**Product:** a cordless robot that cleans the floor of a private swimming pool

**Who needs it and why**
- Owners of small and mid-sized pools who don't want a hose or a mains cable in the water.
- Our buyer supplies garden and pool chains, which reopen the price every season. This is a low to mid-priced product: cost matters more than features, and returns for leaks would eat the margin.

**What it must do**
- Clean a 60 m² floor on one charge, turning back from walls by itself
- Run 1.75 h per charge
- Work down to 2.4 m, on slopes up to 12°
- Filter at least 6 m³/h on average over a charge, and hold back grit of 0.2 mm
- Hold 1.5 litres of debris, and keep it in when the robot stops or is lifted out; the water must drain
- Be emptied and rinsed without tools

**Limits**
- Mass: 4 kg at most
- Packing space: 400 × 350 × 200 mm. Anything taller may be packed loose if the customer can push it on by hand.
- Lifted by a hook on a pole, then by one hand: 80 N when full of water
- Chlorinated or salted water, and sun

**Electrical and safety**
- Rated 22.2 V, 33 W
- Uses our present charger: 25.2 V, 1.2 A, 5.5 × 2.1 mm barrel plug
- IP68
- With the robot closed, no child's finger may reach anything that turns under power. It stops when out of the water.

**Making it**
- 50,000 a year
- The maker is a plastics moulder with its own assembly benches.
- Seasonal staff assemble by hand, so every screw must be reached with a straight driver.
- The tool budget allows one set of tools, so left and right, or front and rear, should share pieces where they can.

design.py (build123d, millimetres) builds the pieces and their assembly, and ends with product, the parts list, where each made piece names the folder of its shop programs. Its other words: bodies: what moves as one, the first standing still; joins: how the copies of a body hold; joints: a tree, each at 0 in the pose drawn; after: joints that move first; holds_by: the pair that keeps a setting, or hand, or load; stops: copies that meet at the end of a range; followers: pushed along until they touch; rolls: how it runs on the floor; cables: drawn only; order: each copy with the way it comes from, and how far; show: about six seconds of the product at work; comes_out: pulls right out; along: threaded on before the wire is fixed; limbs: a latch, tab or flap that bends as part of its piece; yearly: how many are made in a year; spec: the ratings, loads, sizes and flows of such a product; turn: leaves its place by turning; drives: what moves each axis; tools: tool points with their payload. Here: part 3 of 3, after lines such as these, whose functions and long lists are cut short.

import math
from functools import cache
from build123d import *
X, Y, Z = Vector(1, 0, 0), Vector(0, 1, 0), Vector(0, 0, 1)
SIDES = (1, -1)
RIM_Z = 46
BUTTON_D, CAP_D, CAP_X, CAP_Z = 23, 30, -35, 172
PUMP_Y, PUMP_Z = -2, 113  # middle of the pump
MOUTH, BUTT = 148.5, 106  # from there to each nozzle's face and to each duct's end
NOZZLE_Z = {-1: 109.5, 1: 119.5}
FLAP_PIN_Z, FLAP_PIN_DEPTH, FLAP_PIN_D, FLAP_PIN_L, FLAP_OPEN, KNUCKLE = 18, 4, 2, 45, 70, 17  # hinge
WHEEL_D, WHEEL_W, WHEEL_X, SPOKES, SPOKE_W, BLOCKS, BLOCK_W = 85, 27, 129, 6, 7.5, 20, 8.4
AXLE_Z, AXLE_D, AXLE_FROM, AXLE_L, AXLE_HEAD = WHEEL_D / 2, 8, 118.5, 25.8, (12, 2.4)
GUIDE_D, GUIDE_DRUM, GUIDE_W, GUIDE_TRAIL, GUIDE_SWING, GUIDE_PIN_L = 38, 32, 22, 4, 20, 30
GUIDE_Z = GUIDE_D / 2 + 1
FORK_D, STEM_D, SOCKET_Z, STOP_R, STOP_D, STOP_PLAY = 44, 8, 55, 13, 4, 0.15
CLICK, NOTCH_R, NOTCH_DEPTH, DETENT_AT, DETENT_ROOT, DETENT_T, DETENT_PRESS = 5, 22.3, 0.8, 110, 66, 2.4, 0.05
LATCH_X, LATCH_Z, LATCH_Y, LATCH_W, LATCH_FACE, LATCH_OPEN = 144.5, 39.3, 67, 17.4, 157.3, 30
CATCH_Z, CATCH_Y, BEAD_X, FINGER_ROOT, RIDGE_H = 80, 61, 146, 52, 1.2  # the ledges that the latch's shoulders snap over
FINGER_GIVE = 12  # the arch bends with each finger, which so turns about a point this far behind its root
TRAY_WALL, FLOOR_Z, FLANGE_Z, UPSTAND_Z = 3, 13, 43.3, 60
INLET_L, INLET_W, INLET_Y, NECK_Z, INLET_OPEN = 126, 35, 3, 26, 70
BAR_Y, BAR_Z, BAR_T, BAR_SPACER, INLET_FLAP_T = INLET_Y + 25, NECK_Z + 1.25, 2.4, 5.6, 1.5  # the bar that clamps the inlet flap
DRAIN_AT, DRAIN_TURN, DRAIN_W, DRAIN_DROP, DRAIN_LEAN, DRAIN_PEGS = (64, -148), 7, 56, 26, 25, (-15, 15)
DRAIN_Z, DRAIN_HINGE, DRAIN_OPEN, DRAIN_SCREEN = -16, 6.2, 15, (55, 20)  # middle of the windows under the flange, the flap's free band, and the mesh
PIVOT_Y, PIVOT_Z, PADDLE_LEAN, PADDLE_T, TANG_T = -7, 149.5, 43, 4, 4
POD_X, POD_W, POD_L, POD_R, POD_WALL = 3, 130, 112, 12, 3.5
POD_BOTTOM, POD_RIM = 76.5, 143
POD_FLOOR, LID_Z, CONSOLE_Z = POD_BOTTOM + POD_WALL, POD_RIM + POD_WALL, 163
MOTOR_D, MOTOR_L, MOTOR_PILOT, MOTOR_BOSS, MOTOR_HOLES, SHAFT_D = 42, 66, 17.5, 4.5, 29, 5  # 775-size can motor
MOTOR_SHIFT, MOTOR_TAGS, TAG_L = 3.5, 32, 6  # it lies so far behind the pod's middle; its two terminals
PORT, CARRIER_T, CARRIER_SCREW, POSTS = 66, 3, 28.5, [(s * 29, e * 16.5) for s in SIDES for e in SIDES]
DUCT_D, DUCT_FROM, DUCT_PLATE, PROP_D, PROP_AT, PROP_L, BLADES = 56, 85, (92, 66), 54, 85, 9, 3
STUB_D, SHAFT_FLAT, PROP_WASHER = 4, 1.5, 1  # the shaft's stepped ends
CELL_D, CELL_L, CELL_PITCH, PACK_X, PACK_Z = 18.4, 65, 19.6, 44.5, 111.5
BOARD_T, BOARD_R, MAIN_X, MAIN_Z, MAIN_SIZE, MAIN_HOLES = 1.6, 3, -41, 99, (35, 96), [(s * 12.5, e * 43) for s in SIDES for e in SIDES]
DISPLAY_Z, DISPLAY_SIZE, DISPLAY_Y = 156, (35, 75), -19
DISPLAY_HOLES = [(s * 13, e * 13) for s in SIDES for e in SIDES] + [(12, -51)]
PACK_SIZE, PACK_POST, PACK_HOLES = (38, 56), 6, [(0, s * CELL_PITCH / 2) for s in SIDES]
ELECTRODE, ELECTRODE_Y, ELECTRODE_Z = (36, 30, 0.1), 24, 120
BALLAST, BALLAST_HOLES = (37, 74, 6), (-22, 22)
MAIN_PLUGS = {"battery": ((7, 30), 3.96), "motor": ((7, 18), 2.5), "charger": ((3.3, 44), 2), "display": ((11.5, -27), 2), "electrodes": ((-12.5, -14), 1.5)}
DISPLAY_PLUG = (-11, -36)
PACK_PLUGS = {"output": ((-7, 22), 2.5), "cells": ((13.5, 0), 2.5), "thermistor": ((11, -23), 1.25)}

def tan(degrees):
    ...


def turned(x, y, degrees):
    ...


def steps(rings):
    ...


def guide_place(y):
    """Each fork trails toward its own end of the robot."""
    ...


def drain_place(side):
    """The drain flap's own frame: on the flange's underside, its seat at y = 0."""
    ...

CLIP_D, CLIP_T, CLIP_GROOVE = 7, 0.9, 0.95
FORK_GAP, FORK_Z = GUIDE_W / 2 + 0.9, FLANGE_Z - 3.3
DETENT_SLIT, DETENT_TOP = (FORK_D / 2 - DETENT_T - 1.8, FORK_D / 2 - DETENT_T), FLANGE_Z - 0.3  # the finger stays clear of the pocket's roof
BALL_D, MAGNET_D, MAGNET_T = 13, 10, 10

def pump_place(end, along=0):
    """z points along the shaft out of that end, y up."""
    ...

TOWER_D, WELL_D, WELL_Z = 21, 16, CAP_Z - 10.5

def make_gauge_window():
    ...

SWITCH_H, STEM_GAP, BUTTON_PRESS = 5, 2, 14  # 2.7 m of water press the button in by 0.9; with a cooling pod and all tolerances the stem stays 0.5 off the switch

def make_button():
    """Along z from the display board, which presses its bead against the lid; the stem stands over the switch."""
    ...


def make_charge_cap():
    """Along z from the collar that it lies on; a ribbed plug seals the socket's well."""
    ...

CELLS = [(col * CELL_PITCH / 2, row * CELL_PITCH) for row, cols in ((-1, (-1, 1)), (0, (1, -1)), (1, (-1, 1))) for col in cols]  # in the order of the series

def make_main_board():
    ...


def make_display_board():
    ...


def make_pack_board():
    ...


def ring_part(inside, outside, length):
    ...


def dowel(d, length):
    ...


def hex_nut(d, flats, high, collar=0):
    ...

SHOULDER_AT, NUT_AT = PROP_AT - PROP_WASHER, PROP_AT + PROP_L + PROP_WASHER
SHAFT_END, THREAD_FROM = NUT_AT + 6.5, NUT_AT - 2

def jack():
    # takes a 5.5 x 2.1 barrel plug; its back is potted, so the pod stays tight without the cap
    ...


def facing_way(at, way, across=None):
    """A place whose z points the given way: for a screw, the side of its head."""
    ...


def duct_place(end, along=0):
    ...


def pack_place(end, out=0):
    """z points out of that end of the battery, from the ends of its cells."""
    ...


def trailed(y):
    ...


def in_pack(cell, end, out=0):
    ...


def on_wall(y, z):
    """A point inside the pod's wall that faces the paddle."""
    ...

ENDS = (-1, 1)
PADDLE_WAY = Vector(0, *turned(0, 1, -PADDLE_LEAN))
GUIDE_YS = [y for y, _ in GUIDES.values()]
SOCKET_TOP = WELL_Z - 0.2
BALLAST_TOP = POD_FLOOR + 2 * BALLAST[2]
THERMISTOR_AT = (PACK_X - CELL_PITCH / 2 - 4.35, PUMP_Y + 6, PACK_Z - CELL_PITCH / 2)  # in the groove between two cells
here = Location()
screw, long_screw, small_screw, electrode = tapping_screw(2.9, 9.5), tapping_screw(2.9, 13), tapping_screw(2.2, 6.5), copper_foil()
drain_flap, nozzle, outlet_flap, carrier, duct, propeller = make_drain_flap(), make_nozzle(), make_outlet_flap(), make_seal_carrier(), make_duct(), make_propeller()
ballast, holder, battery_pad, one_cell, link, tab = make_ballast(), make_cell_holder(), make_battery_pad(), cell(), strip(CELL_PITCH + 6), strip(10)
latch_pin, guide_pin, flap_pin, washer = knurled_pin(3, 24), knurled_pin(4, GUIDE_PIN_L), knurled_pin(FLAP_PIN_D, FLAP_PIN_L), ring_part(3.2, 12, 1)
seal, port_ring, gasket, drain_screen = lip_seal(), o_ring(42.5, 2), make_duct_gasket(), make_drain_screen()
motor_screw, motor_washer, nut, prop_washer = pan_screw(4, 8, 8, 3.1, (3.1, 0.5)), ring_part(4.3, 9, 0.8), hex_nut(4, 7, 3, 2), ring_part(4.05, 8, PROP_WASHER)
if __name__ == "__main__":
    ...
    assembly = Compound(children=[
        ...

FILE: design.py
        *[pump_place(e, at) * prop_washer for e in ENDS for at in (SHOULDER_AT, PROP_AT + PROP_L)],  # Propeller washer
        *[pump_place(e, NUT_AT) * nut for e in ENDS],  # Propeller nut
        *[duct_place(e) * duct for e in ENDS],  # Duct
        *[duct_place(e, BUTT) * gasket for e in ENDS],  # Duct gasket
        *[pump_place(e, PORT + 2.5) * Location((x, y, 0)) * screw for e in ENDS for x, y in POSTS],  # Duct screw
        *[Location((MAIN_X, PUMP_Y, POD_FLOOR + k * BALLAST[2])) * ballast for k in (0, 1)],  # Ballast
        *[Location((MAIN_X, PUMP_Y + y, BALLAST_TOP)) * washer for y in BALLAST_HOLES],  # Ballast washer
        *[Location((MAIN_X, PUMP_Y + y, BALLAST_TOP + 1)) * screw for y in BALLAST_HOLES],  # Ballast screw
        Location((MAIN_X, PUMP_Y, MAIN_Z)) * make_main_board(),  # Main board-1
        *[Location((MAIN_X + x, PUMP_Y + y, MAIN_Z + BOARD_T)) * screw for x, y in MAIN_HOLES],  # Main board screw
        *[facing_way(in_pack(c, (-1) ** k), Y * -(-1) ** k) * one_cell for k, c in enumerate(CELLS)],  # Cell
        *[pack_place(e) * holder for e in ENDS],  # Cell holder
        *[facing_way(in_pack(((a[0] + b[0]) / 2, (a[1] + b[1]) / 2), -(-1) ** k), Y * -(-1) ** k, X if a[1] == b[1] else Z) * link for k, (a, b) in enumerate(steps(CELLS))],  # Cell link
        *[facing_way(in_pack(c, 1), Y, X) * tab for c in (CELLS[0], CELLS[-1])],  # Cell tab
        facing_way(THERMISTOR_AT, Y) * dowel(3, 6),  # Thermistor-1
        pack_place(1, PACK_POST) * make_pack_board(),  # Pack board-1
        *[pack_place(1, PACK_POST + BOARD_T) * Location((x, y, 0)) * screw for x, y in PACK_HOLES],  # Pack board screw
        *[Location((PACK_X, PUMP_Y, z)) * battery_pad for z in (POD_FLOOR, POD_RIM - 2)],  # Battery pad
        here * make_gauge_window(),  # Gauge window-1
        Location((0, 0, DISPLAY_Z)) * make_button(),  # Button-1
        Location((0, 0, DISPLAY_Z - BOARD_T)) * make_display_board(),  # Display board-1
        *[facing_way((x, y, DISPLAY_Z - BOARD_T), -Z) * small_screw for x, y in DISPLAY_HOLES],  # Display screw
        Location((CAP_X, 0, SOCKET_TOP)) * jack(),  # Charge socket-1
        Location((CAP_X, 0, WELL_Z - 1)) * ring_part(8, 11, 1),  # Socket gasket-1
        Location((CAP_X, 0, WELL_Z - POD_WALL - 4)) * hex_nut(8, 13, 4),  # Socket nut-1
        Location((CAP_X, 0, CAP_Z)) * make_charge_cap(),  # Charge cap-1
    ])

def copies(name, count, first=1):
    return [f"{name}-{k}" for k in range(first, first + count)]


def made(name, material, finish):
    return {name: {"folder": name.lower().replace(" ", "_"), "material": material, "finish": finish}}


def bought(what, names, **more):
    return {name: {"bought": what, **more} for name in names}


def put(names, way=None, travel=40):
    return {"put": [names] if isinstance(names, str) else names, **({"from": list(way), "travel": travel} if way is not None else {})}


def group(name, *parts):
    return {"group": name, "steps": list(parts)}


def wire(d, colour, *points):
    """A lead inside the pod through these points, which it leaves and reaches straight."""
    points = [Vector(p) for p in points]
    ways = [points[1] - points[0], *((b - p).normalized() + (p - a).normalized() for a, p, b in zip(points, points[1:], points[2:])), points[-1] - points[-2]]
    return {"d": d, "finish": f"{colour} plastic", "through": [["upper unit", list(p), list(w.normalized())] for p, w in zip(points, ways)]}


BLUE, GREY, MID_GREY, BLACK, SLATE = "#1f2a8a plastic", "#48484b plastic", "#5c5b60 plastic", "#141416 plastic", "#2c3840 plastic"
STAINLESS = {"material": "stainless steel 316", "finish": "stainless steel"}
MOTOR = "DC motor 775 double shaft, 22.2 V 33 W 2750 rpm, ball bearings, inner fan, with leads"
WHEEL_NAMES, SIDE_NAMES, END_NAMES = ("left wheel", "right wheel"), ("left", "right"), ("front", "rear")
FORKS = list(zip((1, 2), END_NAMES, GUIDE_YS))
FINGERS = [(f"{side} {name} finger", k, s, e) for k, (s, side) in enumerate(zip(SIDES, SIDE_NAMES), 1) for e, name in zip(ENDS, END_NAMES)]
UPPER_UNIT = {
    "Shell": 1, "Top panel": 1, "Top trim": 1, "Panel screw": 4, "Handle": 1, "Grip liner": 1, "Handle screw": 4, "Front surround": 1, "Rear surround": 1,
    "Front trim": 1, "Rear trim": 1, "Surround screw": 4, "Nozzle": 2, "Flap pin": 2, "Pod": 1, "Pod seal": 1, "Pod lid": 1, "Lid screw": 10, "Pod screw": 4,
    "Motor stator": 1, "Motor washer": 2, "Motor screw": 2, "Seal carrier": 2, "Carrier O-ring": 2, "Carrier screw": 4, "Duct gasket": 2,
    "Shaft seal": 4, "Duct": 2, "Duct screw": 8, "Ballast": 2, "Ballast washer": 2, "Ballast screw": 2, "Main board": 1, "Main board screw": 4, "Cell": 6,
    "Cell holder": 2, "Cell link": 5, "Cell tab": 2, "Thermistor": 1, "Pack board": 1, "Pack board screw": 2, "Battery pad": 2, "Gauge window": 1,
    "Button": 1, "Display board": 1, "Display screw": 5, "Charge socket": 1, "Socket gasket": 1, "Socket nut": 1, "Water electrode": 2,
}


def outlet_steps(k, end, name):
    out, title = Y * end, name.title()
    return [group(f"{name} nozzle", put(f"Nozzle-{k}"), put(f"Outlet flap-{k}", out, 15), put(f"Flap pin-{k}", X * -end, 60)),
            group(f"{name} outlet", put(f"{title} surround-1"), put(f"{title} trim-1", out), put(f"@{name} nozzle", out, 20))]


def carrier_steps(k, end, name):
    out = Y * end
    return [group(f"{name} carrier", put(f"Seal carrier-{k}"), put(f"Shaft seal-{2 * k - 1}", out, 15), put(f"Shaft seal-{2 * k}", out, 15),
                  put(f"Carrier O-ring-{k}", -out, 30)),
            put(f"@{name} carrier", out, 70), put(copies("Carrier screw", 2, 2 * k - 1), out, 20)]


def pump_steps(k, end):
    out = Y * end
    return [put(f"Propeller washer-{2 * k - 1}", out, 25), put(f"Propeller-{k}", out, 25), put(f"Propeller washer-{2 * k}", out, 15), put(f"Propeller nut-{k}", out, 10),
            put(f"Duct-{k}", out, 45), put(copies("Duct screw", 4, 4 * k - 3), out, 55), put(f"Duct gasket-{k}", out, 10)]


def main_plug(name, pin=0, up=0):
    """pin: so many pitches along the plug from its middle."""
    (x, y), pitch = MAIN_PLUGS[name]
    return (MAIN_X + x + pin * pitch, PUMP_Y + y, MAIN_Z + BOARD_T + up)


def pack_plug(name, pin=0, out=0):
    (x, z), pitch = PACK_PLUGS[name]
    return (PACK_X - x - pin * pitch, PUMP_Y + CELL_L / 2 + PACK_POST + BOARD_T + out, PACK_Z + z)


def tap_lead(k):
    """From the kth joint of the series, round the pack board's edge, to its pin of the cell plug. Those from the front run in the grooves between the cells."""
    end, pin = (-1) ** k, Vector(pack_plug("cells")) + Z * (k - 3) * PACK_PLUGS["cells"][1]
    start = Vector(in_pack(CELLS[{2: 2, 4: 3}.get(k, min(k, 5))], end, 0.2))
    side = Vector(PACK_X - CELL_PITCH - 2.2, start.Y + end * 3, (start.Z + pin.Z) / 2)
    groove = Vector(PACK_X - CELL_PITCH + 1.2, side.Y + 5, PACK_Z + math.copysign(CELL_PITCH / 2, k - 2) + (k - 4) * 0.6 * (k > 1))
    along = [groove, Vector(groove.X, 28, groove.Z)] if end < 0 else [side + X * 2]
    return wire(1.4 if k in (0, 6) else 1, ("black", "white", "red")[(k > 0) + (k > 5)], start, Vector(start.X - 4, side.Y, start.Z), *along,
                Vector(side.X, pin.Y + 6, pin.Z), pin + Vector(-4, 13, 0), pin + Y * 9, pin)


def detent_limb(k, name, y):
    """The fork's spring finger, which bends about its root."""
    root = turned(FORK_D / 2 - DETENT_T / 2, 0, DETENT_ROOT)
    return {"name": f"{name} detent", "of": f"Fork-{k}", "box": [[-10, DETENT_SLIT[0] + 0.1, FORK_Z - 1], [root[0] - 0.5, NOTCH_R + 2, FLANGE_Z + 1]],
            "at": list((guide_place(y) * Location((*root, (FORK_Z + FLANGE_Z) / 2))).position), "axis": [0, 0, 1], "range": [0, 3.5]}


def drain_limb(k, side):
    down = DRAIN_HINGE - 2
    return {"name": f"{SIDE_NAMES[k - 1]} drain", "of": f"Drain flap-{k}", "box": [[-DRAIN_W / 2 - 1, -12, -DRAIN_DROP - 1], [DRAIN_W / 2 + 1, 14, 0.1 - DRAIN_HINGE]],
            "at": list((drain_place(side) * Location((0, down * tan(DRAIN_LEAN) - 0.65, -down))).position), "axis": [*turned(-1, 0, side * DRAIN_TURN), 0],
            "range": [0, DRAIN_OPEN]}


# The lid's two leads each have a loop, so that they are plugged from above while it is held over the pod
DISPLAY_LEAD = [main_plug("display"), main_plug("display", 0, 11), (-38, -31, 119), (-50, -32, 122), (-54, -33, 129), (-47, -34, 136), (-20, -35, 138),
                (*DISPLAY_PLUG, 146), (*DISPLAY_PLUG, DISPLAY_Z - BOARD_T)]
TAG_Y = PUMP_Y + MOTOR_SHIFT + MOTOR_L / 2 + TAG_L
CHARGER_LEAD = [(CAP_X, 0, SOCKET_TOP - 13), (CAP_X, 0, 138), (-40, -9, 130), (-49, -14, 128), (-55, -5, 128), (-53, 14, 130), (-46, 33, 126), main_plug("charger", 0, 13),
                main_plug("charger")]

product = {
    "name": "Cordless jet-driven pool floor cleaner",
    "yearly": 50000,
    "pieces": {
        **made("Shell", "ASA", BLUE), **made("Top panel", "ASA", BLUE), **made("Top trim", "ASA", GREY), **made("Handle", "ASA", BLUE),
        **made("Grip liner", "ASA", BLUE),
        **made("Front surround", "ASA", MID_GREY), **made("Rear surround", "ASA", BLUE), **made("Front trim", "ASA", GREY), **made("Rear trim", "ASA", GREY),
        **made("Nozzle", "ASA", MID_GREY), **made("Outlet flap", "acetal (POM)", MID_GREY),  # the flaps must sink to fall shut
        **made("Tray", "ABS", SLATE), **made("Inlet flap", "rubber EPDM", "black rubber"), **made("Flap bar", "ABS", SLATE),
        **made("Drain flap", "silicone", "black rubber"), **made("Drain screen", "fabric", "white fabric"), **made("Duct gasket", "foam", "black foam"),
        **made("Wheel", "acetal (POM)", BLACK), **made("Wheel cap", "PP", BLUE), **made("Axle", "stainless steel 316", "stainless steel"),
        **made("Fork", "acetal (POM)", BLACK), **made("Guide wheel", "acetal (POM)", BLACK), **made("Latch", "PC-ABS", GREY),
        **made("Screen frame", "PP", "light grey plastic"), **made("Filter screen", "fabric", "white fabric"), **made("Filter foam", "foam", "blue foam"),
        **made("Foam grid", "PP", "light grey plastic"),
        **made("Paddle", "PC", "#a2a2aa plastic"), **made("Paddle hub", "acetal (POM)", "#333336 plastic"), **made("Paddle arm", "acetal (POM)", "white plastic"),
        # glass-filled, so that the lid keeps its seal squeezed between the screws
        **made("Pod", "PBT-GF30", "light grey plastic"), **made("Pod lid", "PBT-GF30", "light grey plastic"), **made("Pod seal", "silicone", "red rubber"),
        **made("Seal carrier", "PBT-GF30", BLACK), **made("Duct", "PBT-GF30", BLACK), **made("Propeller", "PP-GF30", "white plastic"),
        **made("Gauge window", "PC", "#3c3c40 plastic"), **made("Button", "silicone", "#3c3c40 rubber"), **made("Charge cap", "rubber EPDM", "#333336 rubber"),
        **made("Cell holder", "PC-ABS V0", BLACK), **made("Battery pad", "foam", "black foam"), **made("Ballast", "mild steel S235", "zinc steel"),
        **made("Main board", "FR4", "green"), **made("Display board", "FR4", "green"), **made("Pack board", "FR4", "green"),
        **bought("TAPPING 2.9x9.5", ["Bar screw", "Fork screw", "Panel screw", "Arm screw", "Carrier screw", "Duct screw", "Ballast screw", "Main board screw",
                                     "Pack board screw", "Keeper screw"], **STAINLESS),
        **bought("TAPPING 2.9x13", ["Handle screw", "Surround screw", "Lid screw", "Pod screw"], **STAINLESS),
        **bought("TAPPING 2.2x6.5", ["Display screw"], **STAINLESS),
        **bought("ISO7045 M4x8", ["Motor screw"], **STAINLESS), **bought("ISO7089 M4", ["Motor washer"], **STAINLESS),  # 0.6 N m, with thread locker
        **bought("DIN 988 support washer 4 x 8 x 1", ["Propeller washer"], grams=0.3, **STAINLESS),
        **bought("ISO10511 M4", ["Propeller nut"], **STAINLESS), **bought("ISO4035 M8x1", ["Socket nut"]),
        **bought("penny washer 3.2 x 12 x 1", ["Fork washer", "Ballast washer", "Keeper washer"], grams=0.8, **STAINLESS),
        **bought(f"DIN6799 {CLIP_D}", ["Axle clip"], **STAINLESS),
        **bought("hinge pin 3 x 24, one end knurled", ["Latch pin"], grams=1.3, **STAINLESS),
        **bought(f"hinge pin 4 x {GUIDE_PIN_L}, one end knurled", ["Guide pin"], grams=3, **STAINLESS),
        **bought(f"hinge pin {FLAP_PIN_D} x {FLAP_PIN_L}, one end knurled", ["Flap pin"], grams=1.1, **STAINLESS),
        **bought(f"BALL {BALL_D}", ["Counterweight"], **STAINLESS),
        **bought(f"MAGNET {MAGNET_D}x{MAGNET_T}", ["Magnet"], finish="black paint"),  # epoxy-coated, since it is wet
        **bought("self-adhesive copper foil pad 36 x 30 x 0.1", ["Water electrode"], material="copper", finish="copper", grams=1),
        **bought("ORING 42.5x2", ["Carrier O-ring"], material="rubber EPDM"),
        **bought("flat EPDM sealing washer 8 x 11 x 1", ["Socket gasket"], material="rubber EPDM", finish="black rubber", grams=0.1),
        **bought("spring-loaded shaft lip seal 5 x 12 x 5, FKM", ["Shaft seal"], material="rubber FKM", finish="brown rubber", grams=0.9),
        **bought(MOTOR, ["Motor stator"], material="steel", finish="zinc steel", grams=220,
                 threads=[{"male": False, "d": 4, "pitch": 0.7, "from": [s * MOTOR_HOLES / 2, 0, -MOTOR_L / 2], "to": [s * MOTOR_HOLES / 2, 0, 6 - MOTOR_L / 2]} for s in SIDES]),
        **bought(MOTOR, ["Motor rotor"], grams=150, **STAINLESS,
                 threads=[{"male": True, "d": STUB_D, "pitch": 0.7, "from": [0, 0, e * SHAFT_END], "to": [0, 0, e * THREAD_FROM]} for e in SIDES]),
        **bought("lithium-ion cell 18650 in a steel can, 3.7 V 3400 mAh", ["Cell"], material="steel DC01", finish="nickel", grams=48),
        **bought("NTC thermistor 10k, epoxy bead 3 x 6", ["Thermistor"], material="epoxy", finish=BLACK, grams=0.1),
        **bought("pre-cut nickel-plated cell strip 26 x 6 x 0.2", ["Cell link"], material="steel DC01", finish="nickel", grams=0.3),
        **bought("pre-cut nickel-plated cell strip 10 x 6 x 0.2", ["Cell tab"], material="steel DC01", finish="nickel", grams=0.1),
        **bought("sealed DC panel socket 5.5 x 2.1, IP68 unmated, M8 x 1, with potted leads", ["Charge socket"], material="brass C360", finish="nickel", grams=4,
                 threads=[{"male": True, "d": 8, "pitch": 1, "from": [0, 0, 0], "to": [0, 0, -8]}]),
    },
    "bodies": {
        "chassis": ["Tray-1"],
        **{name: [f"Wheel-{k}", f"Wheel cap-{k}"] for k, name in enumerate(WHEEL_NAMES, 1)},
        **{f"{name} fork": [f"{part}-{k}" for part in ("Fork", "Guide pin", "Fork washer", "Fork screw")] for k, name in enumerate(END_NAMES, 1)},
        **{f"{name} guide wheel": [f"Guide wheel-{k}"] for k, name in enumerate(END_NAMES, 1)},
        "filter": ["Screen frame-1", "Filter screen-1", "Filter foam-1", "Foam grid-1"],
        "left latch": ["Latch-1"], "right latch": ["Latch-2"],
        "upper unit": [copy for name, count in UPPER_UNIT.items() for copy in copies(name, count)],
        "rotor": ["Motor rotor-1", *copies("Propeller", 2), *copies("Propeller washer", 4), *copies("Propeller nut", 2)],
        **{f"{name} flap": [f"Outlet flap-{k}"] for k, name in enumerate(END_NAMES, 1)},
        "paddle": ["Paddle-1", "Paddle hub-1", "Paddle arm-1", "Arm screw-1", "Counterweight-1", "Magnet-1", "Keeper washer-1", "Keeper screw-1"],
        "charge cap": ["Charge cap-1"],
    },
    "joins": [
        *[[copy, "Tray-1", "press"] for copy in [*copies("Drain flap", 2), *copies("Axle", 2), *copies("Latch pin", 4)]],
        *[[f"{a}-{k}", f"{b}-{k}", "press"] for k in (1, 2) for a, b in (("Guide pin", "Fork"), ("Flap pin", "Nozzle"))],
        *[[f"Shaft seal-{k}", f"Seal carrier-{(k + 1) // 2}", "press"] for k in (1, 2, 3, 4)],
        ["Paddle-1", "Paddle hub-1", "snap"], *[[f"Wheel cap-{k}", f"Wheel-{k}", "snap"] for k in (1, 2)], ["Button-1", "Pod lid-1", "press"],
        *[[f"{name.title()} surround-1", "Shell-1", "snap"] for name in END_NAMES],
        # solvent cement, which fuses ASA to ASA and beds the mesh in the tray's ABS
        ["Top trim-1", "Top panel-1", "glue"], ["Grip liner-1", "Handle-1", "glue"], *[[copy, "Tray-1", "glue"] for copy in copies("Drain screen", 2)],
        *[[copy, f"{name.title()} surround-1", "glue"] for k, name in enumerate(END_NAMES, 1) for copy in (f"Nozzle-{k}", f"{name.title()} trim-1")],
        # spot welds
        *[[f"Cell link-{k}", f"Cell-{k + j}", "weld"] for k in range(1, 6) for j in (0, 1)], ["Cell tab-1", "Cell-1", "weld"], ["Cell tab-2", "Cell-6", "weld"],
        ["Screen frame-1", "Filter screen-1", "overmould"], ["Foam grid-1", "Filter foam-1", "rests"],
        ["Thermistor-1", "Cell-1", "glue"], ["Gauge window-1", "Pod lid-1", "glue"], ["Battery pad-1", "Pod-1", "glue"], ["Battery pad-2", "Pod lid-1", "glue"],
        *[[copy, "Pod-1", "glue"] for copy in copies("Water electrode", 2)], *[[f"Duct gasket-{k}", f"Duct-{k}", "glue"] for k in (1, 2)],
    ],
    "joints": [
        *[{"name": name, "type": "hinge", "on": "chassis", "moves": name, "at": [s * (WHEEL_X + 10), 0, AXLE_Z], "axis": [1, 0, 0]}
          for s, name in zip(SIDES, WHEEL_NAMES)],
        *[{"name": f"{name} steering", "type": "hinge", "on": "chassis", "moves": f"{name} fork", "at": [0, y, RIM_Z], "axis": [0, 0, 1],
           "range": [-GUIDE_SWING, GUIDE_SWING], "holds_by": [f"{name} detent", "Tray-1"]} for _, name, y in FORKS],
        *[{"name": f"{name} guide wheel", "type": "hinge", "on": f"{name} fork", "moves": f"{name} guide wheel", "at": [0, trailed(y), GUIDE_Z],
           "axis": [1, 0, 0]} for name, y in zip(END_NAMES, GUIDE_YS)],
        *[{"name": name, "type": "hinge", "on": "chassis", "moves": name, "at": [s * LATCH_X, 0, LATCH_Z], "axis": [0, s, 0], "range": [0, LATCH_OPEN],
           "holds_by": [f"Latch-{k}", "Shell-1"]}
          for k, s, name in ((1, 1, "left latch"), (2, -1, "right latch"))],
        {"name": "lift off", "type": "slide", "on": "chassis", "moves": "upper unit", "at": [0, 0, RIM_Z], "axis": [0, 0, 1], "range": [0, 60], "comes_out": True,
         "holds_by": "hand", "after": {"left latch": LATCH_OPEN, "right latch": LATCH_OPEN}},
        {"name": "filter", "type": "slide", "on": "chassis", "moves": "filter", "at": [0, 0, UPSTAND_Z], "axis": [0, 0, 1], "range": [0, 20], "comes_out": True,
         "holds_by": "hand",
         "after": {"left latch": LATCH_OPEN, "right latch": LATCH_OPEN, "lift off": 60}},
        {"name": "charge cap", "type": "slide", "on": "upper unit", "moves": "charge cap", "at": [CAP_X, 0, CAP_Z], "axis": [0, 0, 1], "range": [0, 12],
         "comes_out": True,
         "holds_by": ["Charge cap-1", "Pod lid-1"]},
        {"name": "pump", "type": "hinge", "on": "upper unit", "moves": "rotor", "at": [0, PUMP_Y, PUMP_Z], "axis": [0, 1, 0]},
        *[{"name": f"{name} flap", "type": "hinge", "on": "upper unit", "moves": f"{name} flap",
           "at": [0, PUMP_Y + e * (MOUTH - FLAP_PIN_DEPTH), NOZZLE_Z[e] + FLAP_PIN_Z], "axis": [e, 0, 0],
           "range": [0, FLAP_OPEN], "holds_by": "load"} for e, name in zip(ENDS, END_NAMES)],
        {"name": "paddle", "type": "hinge", "on": "upper unit", "moves": "paddle", "at": [-97, PIVOT_Y, PIVOT_Z], "axis": [1, 0, 0], "range": [0, 2 * PADDLE_LEAN],
         "holds_by": "load"},
    ],
    "limbs": [{"name": "inlet flap", "of": "Inlet flap-1", "box": [[-64, INLET_Y - 21, NECK_Z - 1], [64, INLET_Y + 17.5, NECK_Z + 3]],
               "at": [0, INLET_Y + 17.5, NECK_Z + INLET_FLAP_T / 2], "axis": [-1, 0, 0], "range": [0, INLET_OPEN]},
              {"name": "button", "of": "Button-1", "box": [[-5, -7.5, SWITCH_H], [5, 5, 18]], "at": [0, 1 - BUTTON_D / 2, DISPLAY_Z + SWITCH_H + STEM_GAP],
               "axis": [-1, 0, 0], "range": [0, BUTTON_PRESS]},
              *[drain_limb(k, s) for k, s in enumerate(SIDES, 1)], *[detent_limb(*fork) for fork in FORKS],
              *[{"name": name, "of": f"Latch-{k}",
                 "box": [[142, min(s * e * y for y in (FINGER_ROOT, 75)), CATCH_Z - 2], [151.5, max(s * e * y for y in (FINGER_ROOT, 75)), 92]],
                 "at": [s * BEAD_X, e * (FINGER_ROOT - FINGER_GIVE), CATCH_Z + 3], "axis": [e, 0, 0], "range": [0, 5]} for name, k, s, e in FINGERS]],
    "followers": [{"joint": name, "between": [name, "Shell-1"], "toward": -1} for name, *_ in FINGERS]
    + [{"joint": f"{name} detent", "between": [f"{name} detent", "Tray-1"], "toward": -1} for name in END_NAMES],
    "stops": [
        *[{"joint": f"{name} steering", "at": s * GUIDE_SWING, "between": [f"Fork-{k}", "Tray-1"]} for k, name in enumerate(END_NAMES, 1) for s in SIDES],
        *[{"joint": f"{name} latch", "at": at, "between": [f"Latch-{k}", other]} for k, name in enumerate(SIDE_NAMES, 1)
          for at, other in ((0, "Shell-1"), (LATCH_OPEN, "Tray-1"))],
        {"joint": "lift off", "at": 0, "between": ["Shell-1", "Tray-1"]}, {"joint": "filter", "at": 0, "between": ["Screen frame-1", "Tray-1"]},
        {"joint": "charge cap", "at": 0, "between": ["Charge cap-1", "Top panel-1"]},
        *[{"joint": f"{name} flap", "at": at, "between": [f"Outlet flap-{k}", f"Nozzle-{k}"]} for k, name in enumerate(END_NAMES, 1) for at in (0, FLAP_OPEN)],
        *[{"joint": "paddle", "at": at, "between": ["Paddle arm-1", "Shell-1"]} for at in (0, 2 * PADDLE_LEAN)],
    ],
    "rolls": {"along": [0, -1, 0], "wheels": [*([name, f"Wheel-{k}"] for k, name in enumerate(WHEEL_NAMES, 1)),
                                              *([f"{name} guide wheel", f"Guide wheel-{k}"] for k, name in enumerate(END_NAMES, 1))]},
    # The motor has 0.063 N m/A and 2.6 ohm. At 22.2 V and 1.5 A it gives 0.087 N m at 2750 rpm: 0.031 for the propeller that blows, half as much again (0.046)
    # for the one behind the shut flap, and 0.01 for the seals. It loses 8 W, which its fan takes to the pod's wet walls; its can runs about 35 K over the pool.
    # That moves about 7.7 m3/h against 2 kPa, an eighth of it in by the seams and vents. The 2150 mm2 nozzle makes 2 N of it, for about 17 m/min.
    # Sunk, the robot weighs 3.9 N, or 3.5 N with the 40 cm3 of air that stay in the shell's shoulder. A 15 degree slope takes up to 1 N of the jet.
    "drives": [{"joint": "pump", "by": ["Motor stator-1", "Motor rotor-1"], "rated": 0.087, "peak": 0.18, "speed": 2750 * 6, "brake": False}],
    "tools": [{"on": "Tray-1", "at": [0, INLET_Y, FLOOR_Z], "payload_kg": 0.5}],  # the inlet, and wet debris in the tray, estimated
    # Rails:
    #   22.2 V (18 to 25.2), 1.5 A, 3 A at the start: six 3400 mAh cells in series -> pack board (protection, thermistor, fuse 5 A) -> main board, fuse 3 A
    #   25.2 V, 1.2 A: outside charger -> charge socket -> main board, through a diode against reversed polarity -> pack board, which it wakes
    #   5 V, 30 mA: regulator on the main board -> controller, Hall switch, display board
    # Pump motor: reversing bridge on the main board, by the motor pair. It limits the current to 3 A and reports it, so that a jam is cut off. No brake or encoder.
    # Paddle's Hall switch: on the main board, read through the pod's wall.
    # Water sensor: two foils on the pod's wall, which gain 5 pF when it is under water, by the electrode pair.
    # Button, which stops the motor, and four gauge LEDs: display board, by the six-way lead.
    "cables": [
        *[wire(1.6, colour, pack_plug("output", s), pack_plug("output", s, 6), (40, 48 + s, 138), (0, 46 + s, 138), (-28 + s * 2, 36, 134),
               main_plug("battery", s / 2, 19), main_plug("battery", s / 2)) for s, colour in zip(SIDES, ("red", "black"))],
        *[wire(1.6, colour, main_plug("motor", s / 2), main_plug("motor", s / 2, 14), (-28, 23 - s, 123 + s), (-23, 42, 122 + 2 * s), *over,
               (s * MOTOR_TAGS / 2, TAG_Y + 6, PUMP_Z + 2), (s * MOTOR_TAGS / 2, TAG_Y, PUMP_Z))
          for s, colour, over in zip(SIDES, ("red", "black"), ([(0, 48, 129), (14, 50, 122)], []))],
        *[wire(1.4, colour, *(Vector(p) - X * s for p in CHARGER_LEAD)) for s, colour in zip(SIDES, ("red", "black"))],
        *[tap_lead(k) for k in range(len(CELLS) + 1)],
        *[wire(0.6, "black", Vector(THERMISTOR_AT) + (0, 6, s * 0.5), Vector(THERMISTOR_AT) + (-2, 11, s * 0.5), (22, 26, 97 + s), (22, 42, 92 + s),
               pack_plug("thermistor", s / 2, 10), pack_plug("thermistor", s / 2)) for s in SIDES],
        *[wire(1, "white", main_plug("electrodes", e / 2), main_plug("electrodes", e / 2, 11), on_wall(e * 11, 117) + X * 6, on_wall(e * 16, ELECTRODE_Z) + X * 0.3)
          for e in ENDS],
        *[wire(1, "white", *(Vector(p) + Y * (2 * k - 5) for p in DISPLAY_LEAD)) for k in range(6)],
    ],
    "order": [
        put("Tray-1"), put("Inlet flap-1", Z, 60), put("Flap bar-1", Z, 60), put(copies("Bar screw", 3), Z, 60), put(copies("Drain flap", 2), -Z),
        put(copies("Drain screen", 2), Z, 50),
        *[step for k, name in enumerate(END_NAMES, 1)
          for step in (group(f"{name} guide", put(f"Fork-{k}"), put(f"Guide wheel-{k}", -Z), put(f"Guide pin-{k}", X)), put(f"@{name} guide", -Z, 50))],
        put(copies("Fork washer", 2), Z), put(copies("Fork screw", 2), Z),
        *[step for k, s in enumerate(SIDES, 1)
          for step in (put(f"Wheel-{k}", X * s), put(f"Axle-{k}", X * s, 45), put(f"Axle clip-{k}", Z, 55), put(f"Wheel cap-{k}", X * s, 20))],
        # the mesh lies in the mould when its frame is shot
        group("screen", put("Screen frame-1"), put("Filter screen-1", Z, 20)), put("@screen", Z), put("Filter foam-1", Z), put("Foam grid-1", Z),
        group("battery", put("Cell holder-1"), put(copies("Cell", 6), Y, 20), put("Cell holder-2", Y, 20),
              put(["Cell link-1", "Cell link-3", "Cell link-5"], -Y, 10),
              put(["Cell link-2", "Cell link-4", *copies("Cell tab", 2)], Y, 10), put("Thermistor-1", -X, 15), put("Pack board-1", Y, 10),
              put(copies("Pack board screw", 2), Y, 15)),
        group("lid", put("Pod lid-1"), put("Gauge window-1", Z, 15), put("Socket gasket-1", Z, 15), put("Charge socket-1", Z, 30), put("Socket nut-1", -Z, 20),
              put("Button-1", -Z),
              put("Display board-1", -Z, 25), put(copies("Display screw", 5), -Z, 25), put("Battery pad-2", -Z, 10)),
        group("pod", put("Pod-1"), {"put": copies("Water electrode", 2), "path": [[10, 0, 0], [0, 0, 45]]}, put(["Motor stator-1", "Motor rotor-1"], Y, 175),
              put(copies("Motor washer", 2), -Y, 75), put(copies("Motor screw", 2), -Y, 80), *carrier_steps(1, -1, "front"), *carrier_steps(2, 1, "rear"),
              put("Ballast-1", Z, 70), put("Ballast-2", Z, 70), put(copies("Ballast washer", 2), Z, 60), put(copies("Ballast screw", 2), Z, 70),
              put("Main board-1", Z, 50), put(copies("Main board screw", 4), Z, 60),
              put("Battery pad-1", Z, 70), put("@battery", Z, 70), put("Pod seal-1", Z, 10), put("@lid", Z, 20), put(copies("Lid screw", 10), Z, 20),
              *pump_steps(1, -1), *pump_steps(2, 1)),
        group("top", put("Top panel-1"), put("Top trim-1", Z, 15)),
        group("handle", put("Handle-1"), put("Grip liner-1", -Z, 30)),
        group("arm", put("Paddle arm-1"), put("Magnet-1", -X, 25), put("Counterweight-1", -X, 20), put("Keeper washer-1", -X, 10), put("Keeper screw-1", -X, 15)),
        *[step for k, (e, name) in enumerate(zip(ENDS, END_NAMES), 1) for step in outlet_steps(k, e, name)],
        group("upper unit", put("Shell-1"), put("Paddle hub-1", -X, 45), {"put": ["@arm"], "path": [[20, 0, 0], [0, 0, 70]]}, put("Arm screw-1", X, 20),
              put("@top", Z, 25), put(copies("Panel screw", 4), -Z, 110), put("@pod", -Z, 135), put(copies("Pod screw", 4), -Z, 110),
              put("@front outlet", -Y, 75), put("@rear outlet", Y, 85), put(copies("Surround screw", 4), -Z, 100),
              put("@handle", Z, 30), put(copies("Handle screw", 4), -Z, 110),
              put("Charge cap-1", Z, 15), put("Paddle-1", PADDLE_WAY, 25)),
        put("@upper unit", Z, 65),
        # each latch is offered up half open, and swung shut over its ridges
        *[{**put(f"Latch-{k}", X * s, 30), "turn": {"at": [s * LATCH_X, 0, LATCH_Z], "axis": [0, s, 0], "angle": LATCH_OPEN / 2}} for k, s in enumerate(SIDES, 1)],
        put(["Latch pin-1", "Latch pin-3"], -Y, 100), put(["Latch pin-2", "Latch pin-4"], Y, 100),
    ],
    "show": [
        {"move": {"rear steering": CLICK}, "seconds": 0.4},
        {"move": {"button": BUTTON_PRESS}, "seconds": 0.3},
        {"light": True, "move": {"button": 0, "pump": 360, "rear flap": 65, "inlet flap": 60}, "seconds": 0.6},
        {"move": {"pump": 1800, "roll": 300}, "seconds": 1.7, "steady": True},
        {"move": {"paddle": PADDLE_LEAN, "rear flap": 0, "inlet flap": 0}, "seconds": 0.6},
        {"move": {"pump": 1440, "front flap": 65, "inlet flap": 60, "paddle": 2 * PADDLE_LEAN}, "seconds": 0.6},
        {"move": {"pump": 0, "roll": 0}, "seconds": 1.7, "steady": True},
        {"move": {"paddle": 0, "front flap": 0, "inlet flap": 0, "rear steering": 0}, "seconds": 0.6},
    ],
    "spec": {"grams": 3500, "volts": 22.2, "watts": 33, "ip": 68, "run_hours": 1.75,
             "loads": [{"on": "Handle-1", "newtons": 80, "way": [0, 0, 1], "at": [0, 162, 168]}],
             "flows": [{"of": "water", "bar": 0.05, "in": [0, INLET_Y, FLOOR_Z + 4], "out": [0, PUMP_Y + e * (MOUTH - 12), NOZZLE_Z[e]],
                        "open": {"inlet flap": INLET_OPEN, f"{name} flap": FLAP_OPEN}} for e, name in zip(ENDS, END_NAMES)]},
}
